**Hand-over after the visit: toy camera quadcopter**

The buyer is a toy brand that sells only online. It wants a cheap quadcopter that streams video to a phone, for beginners who fly indoors or in a calm, dry garden. Expect 50,000 a year. Their last model came back mostly with broken outer parts, often damaged in the parcel.

What they need:

- Ready to fly, it is at most 350 mm wide, 80 mm high and 150 g.
- It flies 7.5 minutes on a charge, from one 3.7 V cell, at about 15 W. It lifts at least 1.5 times its own weight and carries nothing but its camera.
- The camera is their own Wi-Fi module, because their app is written for it: a 17 x 24 mm board with a 5.5 mm lens barrel, 3.7 V, 1 W. It looks forward.
- Customers swap the battery without tools and charge it outside the craft. Their charger has the keyed BT2.0 connector.
- Their carton has a tray of 350 x 220 x 80 mm for the craft, and a pocket for loose items. Whatever the customer has to fit may take one small cross-head screwdriver and ten screws at most.
- Blades and other parts that stick out must be replaceable at home with the same screwdriver.
- Beginners drift into walls. Something other than the blades should touch first, and it should give way before the craft breaks.
- If the motors cut 100 mm above a hard floor, the camera must not hit it.
- A blocked rotor stops all motors within half a second.
- No wire can be reached from outside, and the craft can be seen from below at dusk.

The maker is a toy moulder with a hand-assembly line. Its moulds may have one side slide at most, and the line neither glues nor welds plastic.

The designer's answer:

## What the battery and the tray ask

The flight takes 15 W x 0.125 h = 1.9 Wh. A 3.7 V, 0.78 Ah pouch holds 2.9 Wh, so 65% of it is used and the rest covers climbing and ageing. It weighs 19 g. I budget 120 g for the craft and also check 138 g, because small screws and thin mouldings add up.

The tray is 220 mm deep, so a craft with bumpers on every side can't travel assembled.

| Choice | Taken | Weighed | Why it loses |
|---|---|---|---|
| Rotors | 150 mm, geared, on a 155 mm square | 55 mm, straight on the motor | Ideal hover power goes with 1/diameter: 150/55 = 2.7 times as much |
| | | 170 mm on a 175 mm square | Saves 12% of ideal power, but is 349 mm wide with bumpers, 1 mm under the limit |
| Arms | Fixed and hollow | Hinged | With its blades turned sideways, the fixed craft already fits the tray; hinges add play, latches and flexing wires |
| Bumpers and feet | Fitted by the customer | Moulded to the frame | 309 mm square does not enter the tray |
| Rotor housing | Four equal pods | Part of the frame | One broken bearing tower scraps the frame |
| Battery access | Door in the tail | Hatch in the belly | The camera case covers 14 mm of the battery's length |

## Keeping small gears in mesh

Each pod holds an 8.5 x 20 mm coreless motor, shaft down, beside a tower with the rotor's bearings. The gears have module 0.3, with 10 and 65 teeth: 6.5 to 1 at 11.25 mm centres. At this size a few hundredths of a millimetre matter, so one half of the mould forms both the motor's seat and the tower's bore. The lower bearing's seat opens downward and comes from the other half, so the halves must be well aligned.

Two 3 x 6 x 2 mm ball bearings sit 19 mm apart between centres. Thrust pulls the gear's hub against the lower inner ring. At rest the rotor drops 0.4 mm and the propeller's hub stands on the upper one.

| Per rotor | Needed | Available |
|---|---|---|
| Hover | about 3.7 mN m | 4.5 mN m continuous |
| Full thrust | about 6.3 mN m at 5,200 rpm | 1.2 mN m x 2/2.1 x 6.5 x 0.85 = 6.3 mN m at 2 A |

The motor plugs are rated at 2 A on AWG 24 wire, so the board limits each motor there; how warm they get on the motors' thinner AWG 28 leads is to be tested. I estimate 57 gf a rotor, or 228 gf in all, while the board still gets 3.5 V.

## What meets the wall and the floor

The guards are slender PP bumpers. In a square approach their rails stand 2.2 mm outside the blade tips. A guard folds at an estimated 4 N upward on its rail. That puts 4 N x 100 mm = 400 N mm on the pod's tongue, about 33 MPa of the 42 MPa that ABS bears. So the cheap piece gives way first.

The tongue is a channel 7.4 mm wide. It presses onto a peg in the arm, and two screws clamp its 2.6 mm floor between the shells.

Two PP skids hold the camera 9.8 mm above the floor. I estimate their joint stiffness at 4.7 N/mm, so they take 0.5 x 4.7 x 9.8² = 226 N mm before it touches, as long as they stay elastic.

## Battery and camera share the belly

The 52 x 25 x 7.5 mm pouch slides into a bay 25.7 mm wide, under a PP roof that keeps it off the board's pins. A sprung leaf in the floor holds it with about 5 N, and a tab pulls it out. The door has a moulded hairpin latch.

The camera's case hooks into the belly under the nose, slides 2.4 mm and clicks. All its hooks lie ahead of the battery.

## Wires out of reach

Motor wires run over the motor, down a duct in its cap, through 0.9 mm slots in the tongue and along the hollow arm. Fences keep them off the seam. A light board in each arm shines down through a lens, and its pair joins them.

Each pair plugs into the main board, which lies over the battery. The board's own 1.6 mm battery leads are gripped by the bay's roof, so a pull does not reach their solder. The switch's lead is long enough to plug in with the top shell lying beside the frame.

## Moulds for 50,000 a year

At this volume each plastic piece earns its own mould. Walls are near 1 mm and most have 0.7° of draft. Only the upper frame needs a slide, for the groove round its tail.

| Pieces | Material | Process | What it asks of the shape |
|---|---|---|---|
| Two frame shells, canopy, button, door, pod holder, cap and cover, camera case | ABS | Injection moulding | 3.4 mm bosses with 1.4 mm pilots for thread-forming screws |
| Propellers, their caps, guards, skids, bay roof | PP | Injection moulding | Partings that follow the curves |
| Main gear | Acetal | Injection moulding | Teeth and bore in one mould half |
| Pinion | PA6 | Injection moulding | The same |
| Light lens | PC | Injection moulding | Gate on the hidden flange |
| Rotor shaft | Steel C10C | Cold heading, drilling, tapping, grinding | Round, with a head at one end and two flats at the other |
| Main, switch and light boards | FR4 | Etching, placing, reflow, then soldering the sockets' pins | Flat, with screw holes |

Motors, bearings, battery, connectors, switch, camera module and screws are bought.

## The line's order, then the customer's

1. Press gears on shafts and pinions on motors. Build four pods.
2. Lay lenses, light boards, bay roof and main board into the lower shell and screw them down.
3. Press the pods onto their pegs, lay and plug the wires, and lay in the door.
4. Fit button, switch board and canopy to the upper shell, plug in the switch's lead and close the shells with twelve screws. Fit the camera and the propellers.
5. The customer fits four guards and two skids with eight screws, then the battery.

A propeller comes off after its cap is prised up and one screw removed. Pips under the clockwise propellers match pips under their arms.

## Check against the brief

| Target | Verdict |
|---|---|
| 350 mm wide, 80 mm high | Met: 309 and 71 mm |
| 150 g | Not shown yet: 120 g budget, 138 g if the small parts run heavy, only 8% under the limit; the parts' masses are to be added up and the craft weighed |
| 7.5 minutes, 3.7 V, 15 W | Enough energy on paper; to be tested |
| Lift 1.5 times the weight | 1.9 at 120 g, 1.7 at 138 g, both estimates with 3.5 V at the board; to be tested, also near the end of a charge |
| Camera module | Fits, looking forward: 19.9 mm between the case's walls for the 17 mm board, a 5.7 mm hole for the barrel |
| Battery without tools, BT2.0 | Met: fingers work the latch and the tab, and the battery has a BT2.0 plug; the latch's life is to be tested |
| Tray 350 x 220 x 80 mm | Met: 305 x 185 x 58 mm without guards and skids; the buyer must still give the pocket's size for those |
| No damage in the parcel | Open: without skids the camera case is lowest, so the tray must carry the craft by its frame; the packed carton is to be drop-tested |
| Ten screws, one screwdriver | Met: eight |
| Outer parts replaceable | Met for guards and skids. A propeller's cap also takes a fingernail in its slot, to be tested; a pod needs the frame opened, with the camera off and twelve screws out, so the buyer is to be asked whether that will do at home |
| Wall meets the bumper first | Missed for all but a light touch: about 1 N inward brings the ribs to the blades. The model still has these slender guards, with the tongues and arm tips that go with them. Before release the guards must become stiffer inward, by an amount to be worked out for a beginner's drift and tested; if they then load the pod's tongue beyond 400 N mm, inward or upward, it must grow with them, and so must the arm's tip, which it fills |
| Bumper gives way first | By estimate, at 4 N with the present guards; to be worked out anew for the stiffer ones and tested |
| 100 mm drop | By estimate about 2 mm stay free under the camera, but the legs come near PP's limit; to be tested, and if they stay bent they must get thicker |
| Blocked rotor, 0.5 s | The board reads each motor's current and is to cut out after 0.2 s; firmware to be written and tested |
| No wire in reach | Met with the door shut: no outside vent is wider than 2 mm |
| Seen at dusk | To be tested |
| Moulds and assembly | Met: one slide, no glue or welding |
| Cheap | Not costed; the line drives 47 screws per craft. Parts, moulds and labour are to be added up and the buyer asked for a target price |

Trade-offs I accept:

- Stiffer guards shield the blades better, but load the pods more.
- Either hand of propeller still fits any shaft; only the pips warn. A wrong one pushes down and can tip the craft over at take-off, so a leaflet in the box shows how to match the pips, as is usual with toy quadcopters.
- The pods are vented, so rain gets in.
- In a higher drop, the camera case takes the blow.

design.py (build123d, millimetres) builds the pieces and their assembly, and ends with product, the parts list, where each made piece names the folder of its shop programs. Its other words: bodies: what moves as one, the first standing still; joins: how the copies of a body hold; joints: a tree, each at 0 in the pose drawn; after: joints that move first; holds_by: the pair that keeps a setting, or hand, or load; stops: copies that meet at the end of a range; couples: gears, screws, belts and cables; followers: pushed along until they touch; cables: drawn only; order: each copy with the way it comes from, and how far; show: about six seconds of the product at work; limbs: a latch, tab or flap that bends as part of its piece; yearly: how many are made in a year; spec: the ratings, loads, sizes and flows of such a product; drives: what moves each axis; tools: tool points with their payload; balances: it walks, flies, swims or balances. Part 1 of 2:

FILE: design.py
"""Toy camera quadcopter: an X frame in two shells, four geared rotor pods, guards, skids and a belly camera."""

from functools import cache
from math import acos, atan, cos, degrees, pi, radians, sin, sqrt, tan

from build123d import *


# Heights count from the split between the two shells. The nose points to +y.
SPLIT = 35.5
WALL = 1.0
THIN = 0.9
DRAFT = 0.7
ROTOR_XY = 77.5
REACH = ROTOR_XY * sqrt(2)
# Each corner: the heading of its arm, the hand of its rotor (1 is anticlockwise) and the heading of its blades.
CORNERS = {"front right": (45, 1, -31), "front left": (135, -1, 37), "rear left": (225, 1, -38), "rear right": (315, -1, 36)}
HEADINGS = [heading for heading, _, _ in CORNERS.values()]

# Thread-forming screws and their bosses
SCREW_D, SCREW_L, HEAD_D, HEAD_H = 1.7, 5, 3.2, 1.4
PILOT, CLEAR, HEAD_ROOM, BOSS, PILLAR = 1.4, 2.0, 3.6, 3.4, 5.4
PILOT_DEPTH, LONG_SCREW_L = 4.7, 7
CRUSH = 0.045  # how far a crush rib stands into what it grips

# Body. An outline is its right half from nose to tail: x, y, corner radius.
PLAN = [(6, 50.8, 20), (14.2, 48.5, 3.5), (22.9, -4.7, 4), (34.9, -20.3, 4.5), (34.6, -35.8, 4.5), (12, -57.6, 4)]
BAY = [(5.5, 48.6, 20), (12.4, 46.7, 3), (20.8, -5, 6), (25.8, -12, 5), (25.8, -42, 4), (9, -57, 4)]
CANOPY = [(5.5, 49, 20), (12.7, 47, 2.5), (21.2, -5.5, 4), (33.1, -21, 2.5), (32.8, -35, 2), (22.5, -44.8, 1), (13.3, -37.7, 1.5)]
TAIL_DECK = [(13.2, -37.9, 1.5), (30, -50.8, 2), (30, -60, 2)]
CROWN, CROWN_Y, CROWN_R = 12.5, -13, 240
LEAN, BELLY_DRAFT = 9.5, 2
TAIL_Y, TAIL_R = -51.2, 62
TAIL_KNEE, TAIL_BEVEL, DECK_BEVEL = 8.2, 52, 0.6  # the bevel behind the tail deck, its height and lean, and the one along its other edges
WING, WING_EDGE, BELLY = -9.5, 2, -16
FLOOR = BELLY + WALL
TAIL_BAND = (39, 4.4, 5.4)  # width, height, middle
GROOVE_W, GROOVE_DEPTH = 0.8, 0.35
ROOF_WINDOWS = [[(9.5, 32, 3), (17.3, -5.5, 2)], [(18, -10.3, 2), (22.5, -15, 3), (22.5, -31, 3), (17, -35, 3)]]
ROOF, GATE_Y, GATE_Z = 1.1, -7.9, 11  # depth of the roof under the canopy's top, and the flat that leaves room for its gate's scar
BODY_SCREWS = [(x * side, y) for x, y in ((10.3, 38), (22.4, -38)) for side in (-1, 1)]
CANOPY_SCREWS = [(0, 38), (-27.5, -23), (27.5, -23)]
TABS, TAB_L, TAB_RISE, SPIGOT = [(33.4, -24), (20.7, 0.5), (15.3, 33)], 1.4, 1.2, 0.6

# Arms: distance from the centre, half width, then half width and height of the top and of the bottom face.
ARM = [(17, 7.2, 5, 2.6, 5.4, -9.2), (29, 6.4, 4.2, 3.1, 4.8, -8.6), (41, 5.6, 3.5, 3.7, 3.9, -7.4), (53, 5.2, 3.3, 3.9, 3.4, -6.6),
       (65, 5, 3.2, 4.3, 3.3, -6.1), (77, 4.9, 3.3, 5.1, 3.3, -5.1), (89, 4.9, 3.3, 5.8, 3.3, -4), (101, 4.9, 3.3, 6.1, 3.3, -3.4)]
ARM_END = 94.4
# The pod's tongue is a channel that fills the arm's tip. At the 4 N on the rail that fold a guard it bears 33 MPa at its root and 31 at its outer screw
TONGUE_W, TONGUE_LOW, TONGUE_FLOOR, TONGUE_TOP, TONGUE_TAIL = 7.4, -2.4, 0.2, 3.3, 2.8
TONGUE_END, BED_END, TIP_SCREWS, TIP_RELIEF = 75.6, 91.6, (78.5, 86.5), 0.15
TIP_PEG, TIP_PEG_D, TIP_PEG_L, TIP_PEG_GRIP = sum(TIP_SCREWS) / 2, 2, 3, 0.05
WIRE_ASIDE, WIRE_SLOT, WIRE_FLOOR = 2.25, 0.9, 1.9  # the slots for the motor's wires in the tongue
FENCES, FENCE_ASIDE, FENCE_TOP = (56, 66), 2.8, 1.7
PIP_D, PIP_H, ARM_PIP, BLADE_PIP = 1.4, 0.5, 72, 13  # pips under the clockwise propellers and under their arms
LENS_AT, LENS_L, LENS_W, LENS_SEAT, LENS_LOW = 60, 12, 3.6, -4.6, -6.5
LIGHT_PADS, LIGHT_PEG_HOLE = [(47.4, -1.1), (47.4, 1.1)], 1.6
LIGHT_FROM, LIGHT_TO, LIGHT_W, LIGHT_SCREW, LIGHT_PEG, SMALL_BOARD_T = 46, 74, 5.2, 71.2, 50.6, 0.8

# Skids
SKID_XY, SKID_TRACK, SKID_HALF, SKID_W, SKID_T = 29.2, 60, 54, 5.2, 2.4
LEG_W, LEG_T, SKID_BEND = 6.6, 3.2, 4  # a leg thickens from the runner to its post
POST_D, POST_DEPTH = 5.4, 1.5
SKID_SEAT = WING + POST_DEPTH
SKID_POSTS = [(x * SKID_XY, y * SKID_XY) for x in (-1, 1) for y in (-1, 1)]

# Battery, bay and door
CELL_W, CELL_L, CELL_H, CELL_Y, CELL_LOW = 25, 52, 7.5, -9, -13.6
BAY_HALF, BAY_TOP = CELL_W / 2 + 0.3, CELL_LOW + CELL_H + 0.6  # room for the pouch to swell
BELLY_VENTS, BELLY_VENT_PITCH, BELLY_VENT_Y = 4, 3.8, -10
CELL_END, CELL_FRONT = CELL_Y - CELL_L / 2, CELL_Y + CELL_L / 2
PULL_TAB = (9, 12.5, 0.3, -8)  # width, length, thickness, height
RAIL_X, FLARE_L, FLARE_ANGLE = 8.6, 9.5, 16  # the rails under the battery, and the flared mouth of the bay
BAY_ROOF_T, MOUTH_Y, MOUTH_L, MOUTH_RISE, GRIP_Z, GRIP_SLOT = 0.7, -33, 5, 4, 3.3, 1.5
ROOF_SLOTS, ROOF_SLOT_PITCH, ROOF_SLOT_L, ROOF_SLOT_W = 4, 5.4, 28, 3.6
DETENT_W, DETENT_L, DETENT_T, DETENT_H, DETENT_HOLD, DETENT_NOSE = 12, 15, 1.2, 1.5, 60, 4.3
APRON_HALF, APRON_TOP, APRON_GAP = 13.3, CELL_LOW - 0.1, 1
DOOR_HALF, DOOR_GAP, DOOR_T, DOOR_R = 15, 0.35, 1.1, 1.2
DOOR_SLOTS, DOOR_SLOT_PITCH, DOOR_SLOT_W, DOOR_SLOT_H = 4, 5.7, 1.9, 3.2
GRIP_W, GRIP_RIBS = 9, (-6.2, -8.1, -10)
HINGE_Y, HINGE_Z, PEG_D, PEG_X, PEG_PLAY, FLOOR_END = -45.6, -13.8, 2.2, 17.4, 0.2, -41.9
LATCH_W, LATCH_T, LATCH_TOP, LATCH_NOTCH, LATCH_LIP = 7, 1.5, -1.35, 9.6, 1.3
LATCH_GAP, LATCH_Y, LATCH_BARB, LATCH_BITE, LATCH_BEND, KEEPER_Y = 1.7, -41.9, 1.1, 0.8, 9.5, -49.5
LATCH_LEAF = 0.95  # behind its barb the hairpin is thinner than its lip, so that it springs back from the sill
LATCH_Z, BARB_Y = LATCH_TOP - LATCH_T - 0.15 - LATCH_GAP / 2, KEEPER_Y + 0.1
LATCH_PLAN = [(LATCH_W / 2 - 0.7, LATCH_Y + 3, 0.5), (LATCH_W / 2, TAIL_Y + DOOR_T / 2, 4), (LATCH_W / 2 - 0.3, TAIL_Y - LATCH_LIP + 0.1, 0.6)]
DOOR_OPEN, DOOR_STOP_ANGLE = 120, 10

# Main board on its posts
BOARD_W, BOARD_FRONT, BOARD_REAR, BOARD_T, BOARD_Z = 36, 10, -32, 0.8, -2.3
BOARD_SCREW_X, BOARD_SCREW_Y = 15.3, (7.3, -29.3)
BOARD_SCREWS = [(side * BOARD_SCREW_X, y) for side in (-1, 1) for y in BOARD_SCREW_Y]
BOARD_POST, POST_TOP = BOSS + 0.4, BOARD_Z - BAY_ROOF_T
POST_LAND, POST_CORE, POST_CORE_TOP = 4.4, 1.8, POST_TOP - PILOT_DEPTH - WALL
# Sockets, in the order of the corners: x, y, turn. JST PH for motors, Molex PicoBlade for the rest.
MOTOR_SOCKETS = [(14.6, 0.4, 90), (-14.6, 0.4, 90), (-14.6, -22.4, 90), (14.6, -22.4, 90)]
LIGHT_SOCKETS = [(9.3, 7.2, 0), (-9.3, 7.2, 0), (-9.3, -29.2, 0), (9.3, -29.2, 0)]
CAMERA_SOCKET, SWITCH_SOCKET = (3.4, 7.2, 0), (15.2, -11, 90)
SIGNAL_SOCKETS = LIGHT_SOCKETS + [CAMERA_SOCKET, SWITCH_SOCKET]
PH = (2.0, 5.9, 4.5, 6.0, 8.0)  # pitch, length, width, height, mated height
PICO = (1.25, 4.25, 3.2, 4.2, 5.7)
BATTERY_PADS, AERIAL_PAD = [(-2.2, -28.8), (2.2, -28.8)], (-16.2, -11)
POWER_PLUG, POWER_AT, POWER_WIRE = (6.5, 6.2, 3.6), (-1, -44.6), 1.6  # BT2.0: length of a half, width, height; its leads are AWG 22

# Power button and its switch
BUTTON = [(2.9, 5, 0.8), (4.9, -1.3, 0.8), (4.1, -4.6, 0.8)]
BUTTON_Y, BUTTON_TOP = -17, 13.7
COLLAR, BUTTON_PLAY = 11.2, 0.35  # the button lies on the switch, with play under the collar
FLANGE = COLLAR - BUTTON_PLAY
SWITCH_BOARD_TOP, SWITCH_SCREW_X, SWITCH_BOARD_L, SWITCH_BOARD_W = 6.8, 8.6, 23, 9
SWITCH_SIZE, SWITCH_BODY_H, SWITCH_H, SWITCH_TRAVEL = 5.2, 1.1, 1.5, 0.25
SWITCH_PADS = [(4.9, 3.2), (6.9, 3.2)]

# Camera and its case
CASE_W, CASE_L, CASE_Y, CASE_SPLIT, CASE_LOW, CASE_R, CASE_WALL = 22, 42, 24, -21.3, -25.7, 4, 1.05
CASE_FLANGE = 1.2  # under the heads of its screws
CASE_SCREWS = [(-7.4, 40.5), (7.4, 7.5)]
CASE_HOOKS = [(side * x, y) for side in (-1, 1) for x, y in ((6.5, 21.5), (3.6, 39))]  # all ahead of the battery
HOOK_W, HOOK_TOE, HOOK_PLAY, CASE_SLIDE, CATCH_Y, CATCH_L, CATCH_H, LEAD_Y = 3, 2, 0.1, 2.4, 6.4, 10.5, 0.8, 23.5
MODULE_W, MODULE_L, MODULE_Y, BARREL_D, LENS_BLOCK = 17, 24, 23.5, 5.5, 6.5

# Rotor pod; x runs outward along the arm.
POD_R, POD_RIM, POD_TOP, DECK = 14.8, -1.8, 5.5, 0.5
TOWER_R, TOWER_TOP = 4.15, 20.5
CAP_SHOULDER, CAP_FLAT, CAP_TOP, RING_R, RING_TOP = 8.8, 12.9, 11, 5.4, 12
HOOD_R, HOOD_TOP, DUCT_W, DUCT_END, DUCT_TOP = 5.45, 22.4, 4, -19.2, 22.9
COVER_LOW, COVER_VENTS, VENT_PITCH, VENT_W, COVER_LUGS = -4.9, 6, 46, 2, (-138, -46, 46, 138)
CAP_SCREW_R, CAP_SCREW_ANGLES, COVER_SCREW_R, COVER_SCREW_ANGLES = 11.9, (-118, 118), 12.9, (-90, 90)
MOTOR_D, MOTOR_L, MOTOR_SHAFT_D, MOTOR_SHAFT_L = 8.5, 20, 1, 4.2  # 8520 coreless motor
MODULE, PINION_TEETH, GEAR_TEETH, SHIFT, BACKLASH = 0.3, 10, 65, 0.4, 0.08
CENTRES = MODULE * (PINION_TEETH + GEAR_TEETH) / 2
GEAR_LOW, GEAR_FACE, PINION_LOW, PINION_FACE = -3, 2, -3.6, 3
BEARING_BORE, BEARING_D, BEARING_W = 3, 6, 2  # open MR63 ball bearing
BEARING_Z = (-DECK, TOWER_TOP - BEARING_W)
SHAFT_D, SHAFT_TOP, SHAFT_HEAD_D, SHAFT_HEAD_H, FLATS, FLATS_L = 2.99, 27.2, 4.4, 0.9, 2.5, 4.5
SHAFT_BORE, SHAFT_BORE_L = 2, 14  # lightens its lower half, which bends least
PROP_SCREW_D, PROP_SCREW_L, TAP_DEPTH, TAP_DRILL, TAP_DRILL_DEPTH = 1.6, 4, 4, 1.25, 5

# Propeller. Blade sections: radius, leading edge y and z, trailing edge y and z, thickness.
BLADE = [(2, 1.6, 30.6, -1.6, 28, 1.9), (5, 3, 30.9, -2.2, 27.2, 1.7), (9, 4.6, 31.1, -4, 26.3, 1.5), (13, 5.8, 31.2, -8.2, 25.5, 1.3), (17, 6.6, 31.3, -11.8, 24.9, 1.2),
         (22, 7.1, 31.4, -13.1, 24.7, 1.1), (28, 7.3, 31.4, -12.7, 25, 1), (36, 7, 31.4, -11.8, 25.7, 0.9), (44, 6.3, 31.5, -10.9, 26.6, 0.9), (52, 5.4, 31.6, -10.1, 27.6, 0.9),
         (60, 4.5, 31.7, -9.3, 28.5, 0.9), (66, 3.8, 31.8, -8.7, 29.2, 0.9), (71, 3.2, 31.8, -8.1, 29.7, 0.9), (75, 2.8, 31.8, -7.7, 30.1, 0.9)]
BLADE_EDGE, CAMBER, TIP_R = 0.55, 0.045, 3
HUB_R, HUB_FOOT_R, HUB_WAIST, HUB_BLADES, HUB_TOP, END_PLAY = 3.1, 2.4, 26.4, 29.3, 31.4, 0.4  # the foot keeps the least wall that fills
SPINNER_H = 1
SPINNER_PLUG, SPINNER_GRIP, BEAD, BEAD_Z = 1.8, 0.05, 0.1, HUB_TOP - 1.1
SPINNER_LANDS, SPINNER_LAND_W, SPINNER_RELIEF = 3, 0.5, 0.1  # the lands on the cap's plug, and its play a side between them
PRY_W, PRY_H = 2.2, 0.6  # the slot under the cap, for a nail or a blade

# Guard: a light bumper, whose ribs fold at about 4 N upward on the rail and so spare the pod.
# Its spine: radius from the rotor, height, half the distance between the ribs.
SPINE = [(15, 4.8, 7.1), (25, 5.4, 7.4), (36, 6.4, 7.8), (46, 7.2, 8.2), (56, 8.1, 8.7), (65, 9.5, 9.3), (72, 12.2, 9.8), (78, 17.8, 10.2), (81.4, 25, 10.5), (83.3, 34, 10.8)]
RIB_W, RIB_H, RIB_ROOT_H, WEB_T, ROOT_R = 1.8, 2.6, (3.6, 3.6, 3.3, 2.9), 1.4, 24.5
GUARD_TONGUE_W, GUARD_TONGUE_T, GUARD_TONGUE_END = 12, 2.4, 9.4
STRUTS = [(27.6, 29.2, 32.2, 36.6), (41.8, 43.8, 33.6, 38), (42.6, 44.6, 47.4, 51.4), (56.2, 58.4, 48.8, 53.4)]  # from, to at one rib, then at the other
CROSSBAR = (70.9, 73.4)
RAIL_R, RAIL_Z, RAIL_ARC, RAIL_W, RAIL_END_W, RAIL_T = 84.9, 34.2, 18.2, 4.6, 2.8, 2.5

UP = (Align.CENTER, Align.CENTER, Align.MIN)


def polar(r, angle):
    return r * cos(radians(angle)), r * sin(radians(angle))


CAP_SCREWS = [polar(CAP_SCREW_R, angle) for angle in CAP_SCREW_ANGLES]
COVER_SCREWS = [polar(COVER_SCREW_R, angle) for angle in COVER_SCREW_ANGLES]
GUARD_SCREW, GUARD_LOW, MOTOR_AT = [(CAP_SCREW_R, 0)], POD_TOP - GUARD_TONGUE_T, [(-CENTRES, 0)]


def crown(x, y):
    """The height of the canopy's top."""
    return CROWN - CROWN_R + sqrt(CROWN_R**2 - x**2 - (y - CROWN_Y) ** 2)


def post(points, d, root, tip, mode=Mode.ADD, draft=DRAFT):
    """Round bosses, or cored holes, of diameter d at the tip, with draft toward the root."""
    radii = (d / 2 + abs(tip - root) * tan(radians(draft)), d / 2)[:: 1 if tip > root else -1]
    with Locations(*[(x, y, min(root, tip)) for x, y in points]):
        if draft:
            Cone(*radii, abs(tip - root), align=UP, mode=mode)
        else:
            Cylinder(d / 2, abs(tip - root), align=UP, mode=mode)


def bore(points, d, start, end):
    """Short holes without draft."""
    post(points, d, start, end, Mode.SUBTRACT, 0)


def pilot(points, mouth, end):
    """Cored holes for the thread-forming screws, which narrow from the mouth."""
    post(points, PILOT, end, mouth, Mode.SUBTRACT, -0.55)


def lead_in(points, d, mouth, depth):
    """A chamfer at the mouth of holes of diameter d; a negative depth runs downward."""
    post(points, d, mouth, mouth + depth, Mode.SUBTRACT, 30)


def spigot(points, d, root, tip, draft=DRAFT):
    """Round bosses with a lead-in at the tip."""
    shoulder = tip + (0.35 if root > tip else -0.35)
    post(points, d, root, shoulder, draft=draft)
    post(points, d - 0.7 * tan(radians(30)), shoulder, tip, draft=30)


def ribbed_seat(at, d, start, end):
    """A seat for a steel round of diameter d, which crushes its six ribs."""
    with BuildSketch(Plane.XY.offset(start)) as seat:
        with Locations(at):
            Circle(d / 2 + 0.04)
            with PolarLocations(d / 2 - CRUSH + 0.6, 6):
                Circle(0.6, mode=Mode.SUBTRACT)
    extrude(seat.sketch, end - start, mode=Mode.SUBTRACT)


def bead(d, mode):
    """The ring round the propeller cap's plug, or its groove."""
    with BuildSketch(Plane.XZ) as ring:
        Polygon((d / 2 - 0.2, BEAD_Z - 0.35), (d / 2, BEAD_Z - 0.35), (d / 2 + BEAD, BEAD_Z), (d / 2, BEAD_Z + 0.35), (d / 2 - 0.2, BEAD_Z + 0.35), align=None)
    revolve(ring.sketch, Axis.Z, mode=mode)


def rib(x, y, root, tip, mode=Mode.ADD, draft=DRAFT):
    """A rib, or a pocket, that spans x and y at its tip, with draft toward the root."""
    more = 2 * abs(tip - root) * tan(radians(draft))
    ends = [Pos(sum(x) / 2, sum(y) / 2, z) * Face.make_rect(abs(x[1] - x[0]) + m, abs(y[1] - y[0]) + m) for z, m in ((root, more), (tip, 0))]
    loft(ends, ruled=True, mode=mode)


def outline(half, z=0, inset=0):
    """A symmetric outline with round corners, set in by inset."""
    rows = half + [(-x, y, r) for x, y, r in reversed(half)]
    points, radii = [], []
    for before, (x, y, r), after in zip(rows[-1:] + rows, rows, rows[1:] + rows):
        a, b = Vector(x - before[0], y - before[1]).normalized(), Vector(after[0] - x, after[1] - y).normalized()
        points.append(Vector(x, y) + Vector(a.Y + b.Y, -a.X - b.X) * (inset / (1 + a.dot(b))))
        radii.append(max(r - inset if a.cross(b).Z < 0 else r + inset, 0.4))
    with BuildSketch() as sketch:
        with BuildLine():
            FilletPolyline(*points, radius=radii, close=True)
        make_face()
    return Pos(0, 0, z) * sketch.face()


def prism(half, low, high, inset=0, mode=Mode.ADD):
    extrude(outline(half, low, inset), high - low, dir=(0, 0, 1), mode=mode)


@cache
def dome(depth):
    """All that lies more than depth under the canopy's top."""
    with BuildPart() as part:
        with Locations((0, CROWN_Y, CROWN - CROWN_R)):
            Sphere(CROWN_R - depth, rotation=(0, 90, 0))
    return part.part


@cache
def tail(side, inset):
    """The round that ends the upper (1) or lower (-1) shell at the tail."""
    slope, r = tan(radians(LEAN if side > 0 else BELLY_DRAFT)), TAIL_R - inset
    with BuildPart() as part:
        with BuildSketch(Plane.YZ):
            knee = TAIL_KNEE - 0.4 * inset
            upper = [(r - knee * slope, knee), (r - knee * slope - (20 - knee) * tan(radians(TAIL_BEVEL)), 20)]
            Polygon((0, -2 * side), (r + 2 * slope, -2 * side), *(upper if side > 0 else [(r - 20 * slope, -20)]), (0, 20 * side), align=None)
        revolve(axis=Axis.Z)
    return Pos(0, TAIL_Y + TAIL_R) * part.part


@cache
def arm(side, wall):
    """The upper (1) or lower (-1) half of an arm along x, or the room in it."""
    with BuildPart() as part:
        for s, half, *faces in ARM:
            flat, z = faces[:2] if side > 0 else (faces[2], -faces[3])
            knee = z - 1.15 * (half - flat) - 0.45 * wall
            right = [(half - wall + 0.06, -1.5 - wall), (half - wall - 0.04 * knee, knee), (flat - 0.45 * wall, z - wall)]
            with BuildSketch(Plane.YZ.offset(s + 2 * wall * (s == ARM[0][0]))):
                Polygon(*[(y, h * side) for y, h in right + [(-y, h) for y, h in reversed(right)]][::side], align=None)
        loft()
        split(bisect_by=Plane.YZ.offset(ARM_END + wall), keep=Keep.BOTTOM)
    return part.part


def arms(side, wall):
    return [Rot(0, 0, heading) * arm(side, wall) for heading in HEADINGS]


def along_arms(*distances):
    return [polar(s, heading) for s in distances for heading in HEADINGS]


@cache
def upper_skin(wall=0):
    """The upper shell's outside, or with a wall the room in it. It runs past the split."""
    slope = tan(radians(LEAN))
    with BuildPart() as part:
        loft([outline(PLAN, z, wall + z * slope) for z in (-1 - wall / 2, CROWN)], ruled=True)
        add(tail(1, wall * 1.35), mode=Mode.INTERSECT)
        walls = part.part
        add(dome(ROOF + wall), mode=Mode.INTERSECT)
        with BuildPart() as deck:
            prism(TAIL_DECK, 2, CROWN + 1, wall)
            add(dome(0.2 + wall), mode=Mode.INTERSECT)
            if not wall:
                chamfer(deck.faces().filter_by(GeomType.SPHERE)[0].edges(), DECK_BEVEL)
            add(walls, mode=Mode.INTERSECT)
        add(arms(1, wall))
    return part.part


@cache
def lower_skin(wall=0):
    """The lower shell's outside, or with a wall the room in it. It runs past the split."""
    slope = tan(radians(BELLY_DRAFT))
    wing = [(1 + wall / 2, 0), (WING + WING_EDGE + 0.41 * wall, 0), (WING + wall, WING_EDGE - 0.59 * wall)]
    bay = [(-3, 0), (BELLY + 0.8 + 0.41 * wall, 0), (BELLY + wall, 0.8 - 0.59 * wall)]
    with BuildPart() as part:
        loft([outline(PLAN, z, wall + edge - z * slope) for z, edge in wing], ruled=True)
        loft([outline(BAY, z, wall + edge - (z + 3) * slope) for z, edge in bay], ruled=True)
        add(tail(-1, wall), mode=Mode.INTERSECT)
        add(arms(-1, wall))
    return part.part


def clear_pods():
    """The arm ends fit round the motor seats."""
    post(along_arms(REACH - CENTRES), 2 * HOOD_R + 0.5, -8, 8, Mode.SUBTRACT, 0)


def canopy_seat(x, y):
    """Where a boss of the canopy ends."""
    return round(crown(x, y) - 5.6, 1)


def door_stop():
    """A lug along -x that hangs behind the door's top edge, and runs out in the leaning wall above."""
    with BuildPart() as part:
        with BuildSketch(Plane.XZ):
            Polygon((0, -1.5), (0, 0.5), (-1.1, 6.6), (-1.2, 6.6), (-1.1, -1.5), align=None)
        extrude(amount=1.5, both=True)
    return part.part


@cache
def make_upper_frame():
    with BuildPart() as part:
        add(upper_skin())
        add(upper_skin(WALL), mode=Mode.SUBTRACT)
        split(bisect_by=Plane.XY)
        for window in ROOF_WINDOWS:
            prism(window, 4.5, CROWN, mode=Mode.SUBTRACT)
        rib((-10, 10), (GATE_Y - 2.1, GATE_Y + 2.1), GATE_Z - 0.3, GATE_Z - WALL - 0.05)
        bore([(0, CROWN_Y)], 30, GATE_Z, CROWN)
        # Bosses and the ribs of the hinge fingers hang from the roof
        with BuildPart():
            spigot(BODY_SCREWS, BOSS, CROWN, -SPIGOT)
            for x, y in CANOPY_SCREWS:
                post([(x, y)], PILLAR + 0.2, CROWN, canopy_seat(x, y) - THIN)
            for side in (-1, 1):
                rib((side * (PEG_X - 1.6), side * (PEG_X - 0.2)), (TAIL_Y, HINGE_Y + 0.9), CROWN, 0)
            add(upper_skin(WALL / 2), mode=Mode.INTERSECT)
        # The latch's keeper hangs from the tail wall
        with BuildSketch(Plane.YZ):
            keeper = LATCH_TOP + LATCH_BARB - LATCH_BITE
            Polygon((KEEPER_Y - 1.2, keeper + 0.4), (KEEPER_Y - 0.8, keeper), (KEEPER_Y, keeper), (KEEPER_Y, 3), (KEEPER_Y - 1.2, 0.5), align=None)
        extrude(amount=LATCH_W / 2, both=True)
        for side in (-1, 1):
            rib((side * (PEG_X - 1.45), side * (PEG_X - 0.35)), (HINGE_Y - 0.7, HINGE_Y + 0.7), 0, HINGE_Z + PEG_D / 2 + PEG_PLAY)
        # Two lugs that the door shuts against
        with Locations((0, TAIL_Y + TAIL_R)):
            with PolarLocations(TAIL_R - DOOR_T - 0.2, 2, 270 - DOOR_STOP_ANGLE, 4 * DOOR_STOP_ANGLE):
                add(door_stop())
        for x, y in BODY_SCREWS:
            pilot([(x, y)], -SPIGOT, canopy_seat(x, y) + 3)
        for x, y in CANOPY_SCREWS:
            post([(x, y)], BOSS + 0.3, CROWN, canopy_seat(x, y), Mode.SUBTRACT)
            bore([(x, y)], CLEAR, 0, CROWN)
        # In each arm two bosses clamp the floor of the pod's tongue; the rim stands back there, so that it takes none of the screws' force
        with PolarLocations(FENCES[-1], 4, HEADINGS[0]):
            Box(REACH - FENCES[-1], 2 * ARM[0][1], 2 * TIP_RELIEF, align=(Align.MIN, Align.CENTER, Align.CENTER), mode=Mode.SUBTRACT)
        with BuildPart(mode=Mode.PRIVATE) as tip:
            spigot([(s, 0) for s in TIP_SCREWS], BOSS, 8, TONGUE_FLOOR)
            add(arm(1, WALL / 2), mode=Mode.INTERSECT)
        with PolarLocations(0, 4, HEADINGS[0]):
            add(tip.part)
        pilot(along_arms(*TIP_SCREWS), TONGUE_FLOOR, TONGUE_LOW - WALL + LONG_SCREW_L + 0.5)
        clear_pods()
        # The arms are forked round the pods' ducts, so that this shell lifts off and leaves the pods whole
        with PolarLocations(REACH + DUCT_END - 0.25, 4, HEADINGS[0]):
            Box(6, DUCT_W + 0.8, 8, align=(Align.MIN, Align.CENTER, Align.MIN), mode=Mode.SUBTRACT)
        # The groove round the tail band
        with BuildPart(mode=Mode.SUBTRACT):
            with BuildSketch(Plane.XZ.offset(-HINGE_Y - 2)):
                with Locations((0, TAIL_BAND[2])):
                    RectangleRounded(*TAIL_BAND[:2], 1.6)
                    RectangleRounded(*[size - 2 * GROOVE_W for size in TAIL_BAND[:2]], 1.6 - GROOVE_W, mode=Mode.SUBTRACT)
            extrude(amount=12)
            add(tail(1, GROOVE_DEPTH), mode=Mode.SUBTRACT)
    return part.part


def detent_line(depth):
    """The battery's detent seen from the side, that far under its top: from its root, up the steep face behind the battery, and down its lead-in."""
    level, crest, steep = BELLY + DETENT_T, CELL_LOW + DETENT_H, tan(radians(DETENT_HOLD))
    foot, brow = (CELL_END - 0.1 - (z - CELL_LOW) / steep - depth * tan(radians(DETENT_HOLD / 2)) for z in (level, crest))
    return [(CELL_END + DETENT_L, level - depth), (foot, level - depth), (brow, crest - depth), (brow - 0.6 + 0.25 * depth, crest - depth), (CELL_END - DETENT_NOSE, APRON_TOP - depth)]


def detent_window(mode, inset=0):
    """The opening in the belly that the detent springs in."""
    rib((inset - DETENT_W / 2 - 1, DETENT_W / 2 + 1 - inset), (CELL_END - DETENT_NOSE - 1 + inset, CELL_END + DETENT_L - inset), BELLY - 1, FLOOR + 0.5, mode, 3)


@cache
def make_lower_frame():
    with BuildPart() as part:
        add(lower_skin())
        post(SKID_POSTS[1::2], POST_D + 2 * THIN, -5, WING, draft=3)
        add(lower_skin(WALL), mode=Mode.SUBTRACT)
        split(bisect_by=Plane.XY, keep=Keep.BOTTOM)
        # Pillars, posts, bay ribs and hinge seats stand on the floor
        with BuildPart():
            post(BODY_SCREWS, PILLAR, BELLY, 0)
            spigot(BOARD_SCREWS, BOARD_POST, BELLY, POST_TOP)
            post(SKID_POSTS, POST_D + 2 * THIN, WING - 1, SKID_SEAT + THIN)
            post(SKID_POSTS, BOSS, SKID_SEAT, SKID_SEAT + PILOT_DEPTH + THIN)
            rib((-5, 5), (CELL_FRONT + 0.3, CELL_FRONT + 0.3 + THIN), BELLY, CELL_LOW + 4)
            for side in (-1, 1):
                rib((side * (BAY_HALF + 0.1), side * (BAY_HALF + 0.1 + WALL)), BOARD_SCREW_Y, BELLY, CELL_LOW + 2.5)
                rib((side * BOARD_SCREW_X, side * (BOARD_SCREW_X + 5)), (BOARD_SCREW_Y[0] - BOSS / 2, BOARD_SCREW_Y[0] + BOSS / 2), BELLY, WING + WALL)
                for x, y in TABS:
                    rib((side * (x - TAB_L), side * (x + 2)), (y - THIN / 2, y + THIN / 2), BELLY, 0)
                rib((side * RAIL_X, side * (RAIL_X + THIN)), (FLOOR_END + WALL / 2, CELL_FRONT), BELLY, CELL_LOW)
                rib((side * DOOR_HALF, side * (PEG_X + 0.4)), (TAIL_Y, HINGE_Y - PEG_D / 2 - PEG_PLAY), BELLY, HINGE_Z + 2)
                rib((side * DOOR_HALF, side * (PEG_X + 2)), (HINGE_Y + PEG_D / 2 + PEG_PLAY, HINGE_Y + PEG_D / 2 + PEG_PLAY + 1.3), BELLY, HINGE_Z + 2)
            with BuildPart(mode=Mode.PRIVATE) as flare:
                rib((0, WALL), (-FLARE_L, 0), BELLY, CELL_LOW + 4)
            right = Pos(BAY_HALF + 0.15, BOARD_SCREW_Y[1] - 0.4) * Rot(0, 0, FLARE_ANGLE) * flare.part
            add([right, right.mirror(Plane.YZ)])
            add(lower_skin(WALL / 2), mode=Mode.INTERSECT)
        for x, y in TABS:
            for side in (-1, 1):
                rib((side * (x - TAB_L), side * x), (y - THIN / 2, y + THIN / 2), 0, TAB_RISE, draft=0)
        # In each arm: the lens seat, the light board's post and peg, fences that keep the wires off the seam, and the tongue's bed with the peg that holds the pod
        with BuildPart(mode=Mode.PRIVATE) as fittings:
            rib((LIGHT_PEG, LIGHT_SCREW), (-5, 5), WING, LENS_SEAT)
            post([(LIGHT_SCREW, 0), (LIGHT_PEG, 0)], BOSS, WING, 0)
            rib((TONGUE_END, BED_END), (-5, 5), WING, TONGUE_LOW)
            fences = [((s - THIN / 2, s + THIN / 2), side) for s in FENCES for side in (-1, 1)]
            for span, side in fences:
                rib(span, (side * FENCE_ASIDE, side * 5), WING, 0)
            add(arm(-1, WALL / 2), mode=Mode.INTERSECT)
            for span, side in fences:
                rib(span, (side * FENCE_ASIDE, side * (FENCE_ASIDE + THIN)), 0, FENCE_TOP, draft=0)
            post([(LIGHT_PEG, 0)], LIGHT_PEG_HOLE - 0.2, 0, TAB_RISE)
            spigot([(TIP_PEG, 0)], TIP_PEG_D + TIP_PEG_GRIP, TONGUE_LOW, TONGUE_LOW + TIP_PEG_L, draft=0)
        with PolarLocations(0, 4, HEADINGS[0]):
            add(fittings.part)
        with BuildPart(mode=Mode.SUBTRACT):
            with BuildSketch(Plane.XY.offset(WING)):
                with PolarLocations(LENS_AT, 4, HEADINGS[0]):
                    SlotOverall(LENS_L, LENS_W)
            extrude(amount=LENS_SEAT - WING)
        pilot(along_arms(LIGHT_SCREW), 0, -PILOT_DEPTH)
        post(along_arms(*TIP_SCREWS), HEAD_ROOM, WING, TONGUE_LOW - WALL, Mode.SUBTRACT)
        post(BODY_SCREWS, HEAD_ROOM, BELLY, -SPIGOT - WALL, Mode.SUBTRACT)
        bore(BODY_SCREWS, BOSS + 0.15, -SPIGOT, 0)
        lead_in(BODY_SCREWS, BOSS + 0.15, 0, -0.3)
        bore(along_arms(*TIP_SCREWS) + BODY_SCREWS, CLEAR, TONGUE_LOW - WALL, 0)
        post([polar(ARM_PIP, heading) for heading, hand, _ in CORNERS.values() if hand < 0], PIP_D, -5.2, -5.6 - PIP_H, draft=10)
        pilot(BOARD_SCREWS, POST_TOP, POST_TOP - PILOT_DEPTH)
        post(BOARD_SCREWS, POST_CORE, BELLY, POST_CORE_TOP, Mode.SUBTRACT)
        bore(SKID_POSTS, POST_D + 0.25, WING - 1, SKID_SEAT)
        pilot(SKID_POSTS, SKID_SEAT, SKID_SEAT + PILOT_DEPTH)
        clear_pods()
        # The door's opening
        rib((-DOOR_HALF - DOOR_GAP, DOOR_HALF + DOOR_GAP), (TAIL_Y - 3, FLOOR_END), 1, BELLY - 1, Mode.SUBTRACT)
        # An apron closes the belly behind the door. It is raised, so that the door's edge swings under it
        with BuildPart():
            with BuildSketch(Plane.YZ):
                low, front = APRON_TOP - THIN, FLOOR_END + WALL
                Polygon((TAIL_Y, APRON_TOP), (TAIL_Y, low), (FLOOR_END - 0.1, low), (FLOOR_END, FLOOR - 0.2), (front, FLOOR - 0.2), (front - 0.1, APRON_TOP), align=None)
            extrude(amount=APRON_HALF, both=True)
            add(tail(-1, DOOR_T + APRON_GAP), mode=Mode.INTERSECT)
        # A leaf in the floor clicks behind the battery and holds it with about 5 N; the bay's roof keeps the battery from tipping over it
        detent_window(Mode.SUBTRACT)
        with BuildSketch(Plane.YZ):
            root = CELL_END + DETENT_L + 1.5
            Polygon((root, BELLY), (root, FLOOR), *detent_line(0), *reversed(detent_line(DETENT_T)), align=None)
        extrude(amount=DETENT_W / 2, both=True)
        # Vents under the battery, and slots for the camera's hooks, its catch and its lead
        with BuildSketch(Plane.XY.offset(BELLY)):
            with Locations((0, BELLY_VENT_Y)):
                with GridLocations(0, BELLY_VENT_PITCH, 1, BELLY_VENTS):
                    SlotOverall(14, 2)
            with Locations(*[(x, y + WALL / 2 + 0.05) for x, y in CASE_HOOKS]):
                Rectangle(HOOK_W + 0.3, WALL + CASE_SLIDE + 0.2, align=(Align.CENTER, Align.MAX))
            with Locations((0, CATCH_Y + 0.3)):
                Rectangle(4.4, 2.3)
            with Locations((0, LEAD_Y - CASE_SLIDE / 2)):
                RectangleRounded(5.5, 4.2 + CASE_SLIDE, 1)
        extrude(amount=WALL, mode=Mode.SUBTRACT)
    return part.part


def bay_roof_line(rise):
    """The bay's roof seen from the side, that far above its underside: from the front to the lip of its mouth."""
    bend = rise * tan(atan(MOUTH_RISE / MOUTH_L) / 2)
    return [(BOARD_FRONT, BAY_TOP + rise), (MOUTH_Y + bend, BAY_TOP + rise), (MOUTH_Y - MOUTH_L + bend, BAY_TOP + MOUTH_RISE + rise)]


@cache
def make_bay_roof():
    """It shields the battery from the board's pins, leads it in, and grips the board's battery leads."""
    lip, cup = MOUTH_Y - MOUTH_L, BOARD_POST + 0.15 + 2 * BAY_ROOF_T
    with BuildPart() as part:
        with BuildSketch(Plane.YZ):
            Polygon(*bay_roof_line(0), *reversed(bay_roof_line(BAY_ROOF_T)), align=None)
        extrude(amount=BAY_HALF + 0.2, both=True)
        # Four cups sit on the board's posts, under its screws.
        for x, y in BOARD_SCREWS:
            rib((x * 0.8, x), (y - cup / 2 + 0.2, y + cup / 2 - 0.2), BAY_TOP, BAY_TOP + BAY_ROOF_T, draft=0)
        post(BOARD_SCREWS, cup, BAY_TOP, BOARD_Z)
        post(BOARD_SCREWS, BOARD_POST + 0.15, BAY_TOP, POST_TOP, Mode.SUBTRACT)
        bore(BOARD_SCREWS, CLEAR, POST_TOP, BOARD_Z)
        with BuildPart():
            rib((-5, 5), (lip + 0.5, lip + 0.5 + WALL), BAY_TOP, GRIP_Z + 1.4)
            with BuildSketch(Plane.YZ):
                Polygon(*bay_roof_line(BAY_ROOF_T / 2), (lip, CROWN), (0, CROWN), align=None)
            extrude(amount=BAY_HALF, both=True, mode=Mode.INTERSECT)
        with BuildSketch(Plane.XZ.offset(-MOUTH_Y)):
            with Locations(*[(x, GRIP_Z) for x, _ in BATTERY_PADS]):
                Polygon((-GRIP_SLOT / 2, -1), (GRIP_SLOT / 2, -1), (GRIP_SLOT / 2 + 0.02, 0.9), (GRIP_SLOT / 2 + 0.4, 1.5), (-GRIP_SLOT / 2 - 0.4, 1.5), (-GRIP_SLOT / 2 - 0.02, 0.9), align=None)
        extrude(amount=MOUTH_L, mode=Mode.SUBTRACT)
        # Slots let the battery's heat out, where the board has no pins.
        with BuildSketch(Plane.XY.offset(BAY_TOP)):
            with Locations((0, sum(BOARD_SCREW_Y) / 2)):
                with GridLocations(ROOF_SLOT_PITCH, 0, ROOF_SLOTS, 1):
                    SlotOverall(ROOF_SLOT_L, ROOF_SLOT_W, rotation=90)
        extrude(amount=BAY_ROOF_T, mode=Mode.SUBTRACT)
    return part.part


@cache
def make_canopy():
    with BuildPart() as part:
        prism(CANOPY, 0, CROWN + 1)
        add(dome(0), mode=Mode.INTERSECT)
        chamfer(max(part.faces().filter_by(GeomType.SPHERE), key=lambda face: face.area).edges(), 0.45)
        add(dome(THIN + 0.02), mode=Mode.SUBTRACT)
        # Bosses for the frame and the switch board, and the collar that stops the button
        switch_screws = [(side * SWITCH_SCREW_X, BUTTON_Y) for side in (-1, 1)]
        with BuildPart():
            for x, y in CANOPY_SCREWS:
                post([(x, y)], BOSS, CROWN, canopy_seat(x, y))
            post(switch_screws, BOSS, CROWN, SWITCH_BOARD_TOP)
            extrude(Pos(0, BUTTON_Y) * outline(BUTTON, COLLAR, -1.2), 2, dir=(0, 0, 1))
            add(dome(WALL / 2), mode=Mode.INTERSECT)
        for x, y in CANOPY_SCREWS:
            pilot([(x, y)], canopy_seat(x, y), canopy_seat(x, y) + PILOT_DEPTH)
        pilot(switch_screws, SWITCH_BOARD_TOP, SWITCH_BOARD_TOP + PILOT_DEPTH)
        extrude(Pos(0, BUTTON_Y) * outline(BUTTON, COLLAR - 1, -0.2), 4, dir=(0, 0, 1), mode=Mode.SUBTRACT)
    return part.part


@cache
def make_power_button():
    with BuildPart() as part:
        prism(BUTTON, FLANGE, BUTTON_TOP)
        fillet(part.edges().group_by(Axis.Z)[-1], 0.4)
        prism(BUTTON, FLANGE - THIN, FLANGE, -0.9)
        prism(BUTTON, FLANGE - THIN, BUTTON_TOP - 1.1, WALL, Mode.SUBTRACT)
        post([(0, 0)], 1.8, BUTTON_TOP - 1, SWITCH_BOARD_TOP + SWITCH_H)
    return part.part


@cache
def make_battery_door():
    with BuildPart() as part:
        rib((-DOOR_HALF, DOOR_HALF), (TAIL_Y - 1, HINGE_Y), -0.3, BELLY, draft=0)
        fillet(part.edges().filter_by(Axis.Y).group_by(Axis.Z)[-1], DOOR_R)
        add(tail(-1, 0), mode=Mode.INTERSECT)
        # Ears and hinge pegs
        with BuildPart(mode=Mode.PRIVATE) as ear:
            with BuildSketch(Plane.YZ.offset(DOOR_HALF - DOOR_T)):
                with Locations((HINGE_Y, HINGE_Z)):
                    Circle(1.8)
                    Polygon((0, -1.8), (0, 1.8), (-2.8, 2), (-2.8, -2), align=None)
            extrude(amount=DOOR_T)
            with BuildSketch(Plane.YZ.offset(DOOR_HALF - WALL / 2)):
                with Locations((HINGE_Y, HINGE_Z)):
                    Circle(PEG_D / 2)
            extrude(amount=PEG_X - DOOR_HALF + WALL / 2)
            chamfer(ear.edges().sort_by(Axis.X)[-1], 0.3)
        add(tail(-1, DOOR_T), mode=Mode.SUBTRACT)
        add([ear.part, ear.part.mirror(Plane.YZ)])
        with BuildPart():
            with Locations(*[(0, TAIL_Y, z) for z in GRIP_RIBS]):
                Box(GRIP_W, 3, THIN)
            add(tail(-1, -0.45), mode=Mode.INTERSECT)
            add(tail(-1, 0.5), mode=Mode.SUBTRACT)
        with BuildSketch(Plane.XZ.offset(-HINGE_Y)):
            with Locations((0, BELLY)):
                with GridLocations(DOOR_SLOT_PITCH, 0, DOOR_SLOTS, 1):
                    RectangleRounded(DOOR_SLOT_W, 2 * DOOR_SLOT_H, 0.5)
            with Locations((0, LATCH_Z - LATCH_GAP / 2)):
                Rectangle(LATCH_NOTCH, 5, align=(Align.CENTER, Align.MIN))
        extrude(amount=8, mode=Mode.SUBTRACT)
        # The latch is a hairpin spring: a finger presses its lip down with about 2 N, and the barb clears the keeper; the notch's sill stops it.
        lip, root, barb, inner = TAIL_Y - LATCH_LIP, TAIL_Y + DOOR_T / 2, BARB_Y, LATCH_GAP / 2
        outer = inner + LATCH_LEAF
        with BuildPart():
            with BuildSketch(Plane.YZ):
                with Locations((LATCH_Y, LATCH_Z)):
                    Circle(outer)
                    Polygon((0, outer), (barb - LATCH_Y + 2, outer + 0.1), (barb - LATCH_Y, LATCH_TOP - LATCH_Z + 0.04), (lip - LATCH_Y, LATCH_TOP - LATCH_Z), (lip - LATCH_Y, 0), (root - LATCH_Y, 0),
                            (root - LATCH_Y, -outer - 0.8), (root - LATCH_Y + 3.5, -outer - 0.1), (0, -outer), align=None)
                    Circle(inner - 0.05, mode=Mode.SUBTRACT)
                    Polygon((0, inner - 0.05), (lip - LATCH_Y, inner + 0.06), (lip - LATCH_Y, -inner - 0.06), (0, 0.05 - inner), align=None, mode=Mode.SUBTRACT)
                with Locations((barb, LATCH_TOP)):
                    Polygon((0, -0.7), (4, -0.7), (0.5, LATCH_BARB), (0, LATCH_BARB), align=None)
            extrude(amount=LATCH_W, both=True)
            prism(LATCH_PLAN, BELLY, 0, mode=Mode.INTERSECT)
    return part.part


def tongue():
    """The pod's tongue, as it lies in an arm along x: a floor that the screws clamp, two rails, and a slot for a wire inside each."""
    half, root, pocket = TONGUE_W / 2, REACH - POD_R - 0.1, BOSS + 0.3
    seat = REACH - CENTRES - HOOD_R
    with BuildPart() as part:
        with BuildSketch(Plane.YZ.offset(TONGUE_END - 1)):
            right = [(half - 0.7, TONGUE_LOW), (half - 0.03, TONGUE_LOW + 0.9), (half, 0), (half - 0.04, TONGUE_TOP)]
            Polygon(*right, *[(-y, z) for y, z in reversed(right)], align=None)
        extrude(amount=root - TONGUE_END + 1)
        with BuildSketch(Plane.XZ):
            Polygon((TONGUE_END + 0.4, TONGUE_LOW), (BED_END, TONGUE_LOW), (seat, POD_RIM + 0.1), (root, POD_RIM + 0.1), (root, TONGUE_TOP), (TIP_SCREWS[1] - 1, TONGUE_TOP),
                    (TONGUE_END + 0.04, TONGUE_TAIL), (TONGUE_END, 0), (TONGUE_END + 0.03, TONGUE_LOW + 0.4), align=None)
        extrude(amount=TONGUE_W, both=True, mode=Mode.INTERSECT)
        outside = WIRE_ASIDE + WIRE_SLOT / 2 - 0.02
        for side in (-1, 1):
            rib((TONGUE_END - 1, root), (side * (outside - WIRE_SLOT), side * outside), TONGUE_TOP, WIRE_FLOOR, Mode.SUBTRACT)
        # Pockets for the upper frame's bosses, and the room where the wires come down from the duct
        for span in [(s - pocket / 2, s + pocket / 2) for s in TIP_SCREWS] + [(TIP_SCREWS[1] + pocket / 2 + 1.1, root)]:
            rib(span, (-pocket / 2, pocket / 2), TONGUE_TOP, TONGUE_FLOOR, Mode.SUBTRACT, 2)
        bore([(s, 0) for s in TIP_SCREWS], CLEAR, TONGUE_LOW, TONGUE_FLOOR)
        bore([(TIP_PEG, 0)], TIP_PEG_D, TONGUE_LOW, TONGUE_LOW + TIP_PEG_L)
        post([(TIP_PEG, 0)], TIP_PEG_D - 0.4, TONGUE_LOW + TIP_PEG_L, TONGUE_TAIL - 0.8, Mode.SUBTRACT, 3)
        lead_in([(TIP_PEG, 0)], TIP_PEG_D, TONGUE_LOW, 0.3)
    return part.part


@cache
def make_motor_holder():
    with BuildPart() as part:
        with BuildSketch(Plane.XZ):
            Polygon((0, -DECK), (POD_R - WALL, -DECK), (POD_R - WALL, POD_RIM), (POD_R - 0.1, POD_RIM), (POD_R, 0), (POD_R - 0.1, POD_TOP),
                    (POD_R - WALL, POD_TOP), (POD_R - WALL - 0.1, DECK), (TOWER_R, DECK), (TOWER_R - 0.2, TOWER_TOP), (0, TOWER_TOP), align=None)
        revolve(axis=Axis.Z)
        # The motor's seat, its web to the tower, and the tongue
        post(MOTOR_AT, 2 * HOOD_R - 0.1, -DECK, POD_TOP)
        with BuildPart():
            post(MOTOR_AT, 2 * HOOD_R, POD_RIM, -DECK, draft=0)
            bore([(0, 0)], 2 * POD_R - WALL, POD_RIM, -DECK)
        rib((-CENTRES, 0), (-THIN / 2, THIN / 2), 0, POD_TOP)
        with Locations((-REACH, 0)):
            add(tongue())
        post(MOTOR_AT, MOTOR_D + 0.12, POD_TOP, DECK + 3, Mode.SUBTRACT, 3)
        ribbed_seat(MOTOR_AT[0], MOTOR_D, DECK, DECK + 3)
        bore(MOTOR_AT, 4.8, POD_RIM, DECK)
        # Seats for two MR63 bearings
        post([(0, 0)], BEARING_D - 1.1, TOWER_TOP, 0, Mode.SUBTRACT)
        for z in BEARING_Z:
            ribbed_seat((0, 0), BEARING_D, z, z + BEARING_W)
        for mouth, depth in ((-DECK, 0.3), (TOWER_TOP, -0.3)):
            lead_in([(0, 0)], BEARING_D - 0.1, mouth, depth)
        # Bosses for the gear cover, the guard's pillar, and slots that cool the motor
        post(COVER_SCREWS, BOSS, -DECK, POD_RIM, draft=0)
        post(COVER_SCREWS, BOSS, -DECK, POD_RIM + PILOT_DEPTH + THIN)
        pilot(COVER_SCREWS, POD_RIM, POD_RIM + PILOT_DEPTH)
        post(GUARD_SCREW, PILLAR, 0, GUARD_LOW)
        post(GUARD_SCREW, HEAD_ROOM, POD_RIM, GUARD_LOW - THIN, Mode.SUBTRACT)
        bore(CAP_SCREWS + GUARD_SCREW, CLEAR, -DECK, POD_TOP)
        with BuildSketch(Plane.XY.offset(-DECK)):
            for start, arc in ((38, 64), (-102, 64)):
                with BuildLine(mode=Mode.PRIVATE) as slot:
                    CenterArc((0, 0), 7.6, start, arc)
                SlotArc(slot.wire(), 4.4)
        extrude(amount=2 * DECK, mode=Mode.SUBTRACT)
        rib((TOWER_R + 4, POD_R + 1), (-GUARD_TONGUE_W / 2 - 0.1, GUARD_TONGUE_W / 2 + 0.1), POD_TOP, GUARD_LOW, Mode.SUBTRACT, 0)
    return part.part


@cache
def cap_skin(wall=0):
    """The motor cap's outside, or with a wall the room in it."""
    low, r = POD_TOP - wall, POD_R - 0.1 - wall
    with BuildPart() as part:
        with BuildSketch(Plane.XZ) as profile:
            Polygon((0, low), (r, low), (r - 0.1, CAP_SHOULDER - 0.4 * wall), (CAP_FLAT - 0.4 * wall, CAP_TOP - 0.3 - wall), (0, CAP_TOP + 0.2 - wall), align=None)
            fillet(profile.vertices().filter_by(lambda v: v.X > 1 and v.Y > POD_TOP + 1), 1.6 - wall)
        revolve(axis=Axis.Z)
        with BuildPart() as hood:
            post(MOTOR_AT, 2 * (HOOD_R - 0.18 - wall), low, HOOD_TOP - wall)
            fillet(hood.edges().sort_by(Axis.Z)[-1], 1.7 - wall)
        with BuildPart() as duct:
            rib((DUCT_END + 0.3 + wall, -CENTRES - 1.5 - wall), (-DUCT_W / 2 + wall + 0.1, DUCT_W / 2 - wall - 0.1), low, DUCT_TOP - wall, draft=1)
            fillet(duct.edges().group_by(Axis.Z)[-1].sort_by(Axis.X)[0], 2.6 - wall)
    return part.part

@cache
def make_motor_cap():
    with BuildPart() as part:
        add(cap_skin())
        post([(0, 0)], 2 * RING_R, CAP_TOP - 0.5, RING_TOP, draft=3)
        rib((-CENTRES, -TOWER_R + 1.5), (-2.2, 2.2), CAP_TOP - 0.5, TOWER_TOP - 1.5, draft=1)
        add(cap_skin(THIN), mode=Mode.SUBTRACT)
        post([(0, 0)], 2 * TOWER_R, HOOD_TOP, CAP_TOP - 2, Mode.SUBTRACT)
        # Screw bosses, and pads that hold the motor down
        with BuildPart():
            post(CAP_SCREWS + GUARD_SCREW, BOSS + 0.5, CAP_TOP, POD_TOP)
            for side in (-1, 1):
                rib((-CENTRES - 0.5, -CENTRES + 0.5), (side * 2.8, side * HOOD_R), HOOD_TOP, DECK + MOTOR_L + 0.2)
            add(cap_skin(THIN / 2), mode=Mode.INTERSECT)
        post(CAP_SCREWS, BOSS, POD_TOP, DECK)
        pilot(CAP_SCREWS, DECK, CAP_SHOULDER)
        pilot(GUARD_SCREW, POD_TOP, GUARD_LOW - THIN + LONG_SCREW_L + 0.6)
        # Vents: two on the outer side, two arcs at the shoulder and two over the motor
        with BuildSketch(Plane.XY.offset(CAP_SHOULDER)):
            with PolarLocations(8.6, 2, -18, 72):
                SlotOverall(4.4, 1.4)
            for start in (32, -100):
                with BuildLine(mode=Mode.PRIVATE) as slot:
                    CenterArc((0, 0), 11.5, start, 68)
                SlotArc(slot.wire(), 1.3)
        extrude(amount=3, mode=Mode.SUBTRACT)
        with BuildSketch(Plane.XY.offset(HOOD_TOP - 1.5)):
            with Locations((-CENTRES + 1.9, 0)):
                with GridLocations(0, 3, 1, 2):
                    SlotOverall(2.4, 1.5)
        extrude(amount=2, mode=Mode.SUBTRACT)
    return part.part


@cache
def cover_skin(wall=0):
    """The gear cover's outside, or with a wall the room in it."""
    top = POD_RIM + wall
    with BuildPart() as part:
        post([(0, 0)], 2 * (POD_R - 0.45 - wall), top, COVER_LOW + wall, draft=6)
        fillet(part.edges().sort_by(Axis.Z)[0], 2.2 - wall)
        with BuildPart() as bulge:
            post(MOTOR_AT, 2 * (3.7 - wall), top, COVER_LOW - 0.4 + 1.2 * wall, draft=6)
            fillet(bulge.edges().sort_by(Axis.Z)[0], 1.4 - wall)
    return part.part


@cache
def make_gear_cover():
    with BuildPart() as part:
        add(cover_skin())
        add(cover_skin(WALL), mode=Mode.SUBTRACT)
        # The screws' heads lie in two scallops of the rim
        with BuildPart():
            post(COVER_SCREWS, PILLAR, POD_RIM, COVER_LOW, draft=0)
            add(cover_skin(THIN / 2), mode=Mode.INTERSECT)
        with BuildSketch(Plane.XY.offset(COVER_LOW)):
            with PolarLocations(COVER_SCREW_R + 2, 2, COVER_SCREW_ANGLES[0]):
                SlotCenterToCenter(4, HEAD_D + 0.2)
        extrude(amount=POD_RIM - WALL - COVER_LOW, mode=Mode.SUBTRACT)
        bore(COVER_SCREWS, CLEAR, COVER_LOW, POD_RIM)
        # Lugs that centre it in the holder
        with BuildPart(mode=Mode.PRIVATE) as lug:
            rib((POD_R - WALL - 1.3, POD_R - WALL - 0.1), (-0.6, 0.6), COVER_LOW + 0.8, POD_RIM + 0.8, draft=0)
        with Locations(*[Rot(0, 0, angle) for angle in COVER_LUGS]):
            add(lug.part)
        # Vents round the edge
        with BuildSketch(Plane.XY.offset(COVER_LOW)):
            with PolarLocations(11.5, COVER_VENTS, -VENT_PITCH * (COVER_VENTS - 1) / 2, VENT_PITCH * COVER_VENTS):
                SlotOverall(10, VENT_W)
            Circle(SHAFT_HEAD_D / 2 + 0.6)
            with Locations(*GUARD_SCREW):
                Circle(HEAD_ROOM / 2)
        extrude(amount=POD_RIM - COVER_LOW, mode=Mode.SUBTRACT)
    return part.part


def teeth(count, shift, thinner):
    """An involute spur gear's outline, 20 degrees, with a tooth on +x."""
    pitch = MODULE * count / 2
    base, tip, root = pitch * cos(radians(20)), pitch + MODULE * (1 + shift), pitch - MODULE * (1.4 - shift)
    involute = lambda angle: tan(angle) - angle
    half = lambda r: degrees((MODULE * (pi / 2 + 2 * shift * tan(radians(20))) - thinner) / (2 * pitch) + involute(radians(20)) - involute(acos(min(base / r, 1))))
    start = max(base, root)
    with BuildSketch() as sketch:
        with BuildLine():
            for angle in (360 * k / count for k in range(count)):
                for side in (-1, 1):
                    ThreePointArc(*[polar(r, angle + side * half(r)) for r in (start, (start + tip) / 2, tip)])
                    if start > root:
                        Line(polar(root, angle + side * half(root)), polar(start, angle + side * half(start)))
                Line(polar(tip, angle - half(tip)), polar(tip, angle + half(tip)))
                Line(polar(root, angle + half(root)), polar(root, angle + 360 / count - half(root)))
        make_face()
    return sketch.face()


@cache
def make_main_gear():
    top = GEAR_LOW + GEAR_FACE
    with BuildPart() as part:
        extrude(Pos(0, 0, GEAR_LOW) * teeth(GEAR_TEETH, -SHIFT, BACKLASH), GEAR_FACE, dir=(0, 0, 1))
        post([(0, 0)], 16.2, top, GEAR_LOW + THIN, Mode.SUBTRACT, 3)
        with BuildSketch(Plane.XZ):
            Polygon((0, GEAR_LOW), (2.8, GEAR_LOW), (2.7, top), (2, -DECK), (0, -DECK), align=None)
        revolve(axis=Axis.Z)
        bore([polar(5.5, 60 * k) for k in range(6)], 3.8, GEAR_LOW, top)
        bore([(0, 0)], SHAFT_D - 0.06, GEAR_LOW, 0)
        lead_in([(0, 0)], SHAFT_D - 0.06, GEAR_LOW, 0.3)
    return part.part


@cache
def make_pinion():
    with BuildPart() as part:
        extrude(Pos(0, 0, PINION_LOW) * teeth(PINION_TEETH, SHIFT, 0.02), PINION_FACE, dir=(0, 0, 1))
        bore([(0, 0)], MOTOR_SHAFT_D - 0.02, PINION_LOW, 0)
        lead_in([(0, 0)], MOTOR_SHAFT_D - 0.02, PINION_LOW + PINION_FACE, -0.2)
    return part.part


@cache
def make_rotor_shaft():
    with BuildPart() as part:
        post([(0, 0)], SHAFT_D, GEAR_LOW, SHAFT_TOP, draft=0)
        chamfer(part.edges().sort_by(Axis.Z)[-1], 0.3)
        post([(0, 0)], SHAFT_HEAD_D, GEAR_LOW, GEAR_LOW - SHAFT_HEAD_H, draft=0)
        chamfer(part.edges().sort_by(Axis.Z)[0], 0.2)
        for side in (-1, 1):
            rib((-2, 2), (side * FLATS / 2, side * 2), SHAFT_TOP, SHAFT_TOP - FLATS_L, Mode.SUBTRACT, 0)
        bore([(0, 0)], PROP_SCREW_D, SHAFT_TOP - TAP_DEPTH, SHAFT_TOP)
        bore([(0, 0)], TAP_DRILL, SHAFT_TOP - TAP_DRILL_DEPTH, SHAFT_TOP)
        bore([(0, 0)], SHAFT_BORE, GEAR_LOW - SHAFT_HEAD_H, GEAR_LOW - SHAFT_HEAD_H + SHAFT_BORE_L)
    return part.part


def blade_curve(row, side):
    """The four control points of a blade section's back (1), middle line (0) or face (-1), from the leading edge."""
    _, lead_y, lead_z, trail_y, trail_z, thickness = row
    arch = 4 / 3 * CAMBER * (lead_y - trail_y)
    rises = [rise + side * (BLADE_EDGE + full * (thickness - BLADE_EDGE)) / 2 for rise, full in ((0, 0), (arch, 1.8), (arch, 0.8), (0, 0))]
    return [Vector(lead_y + (trail_y - lead_y) * k / 3, lead_z + (trail_z - lead_z) * k / 3 + rise) for k, rise in enumerate(rises)]
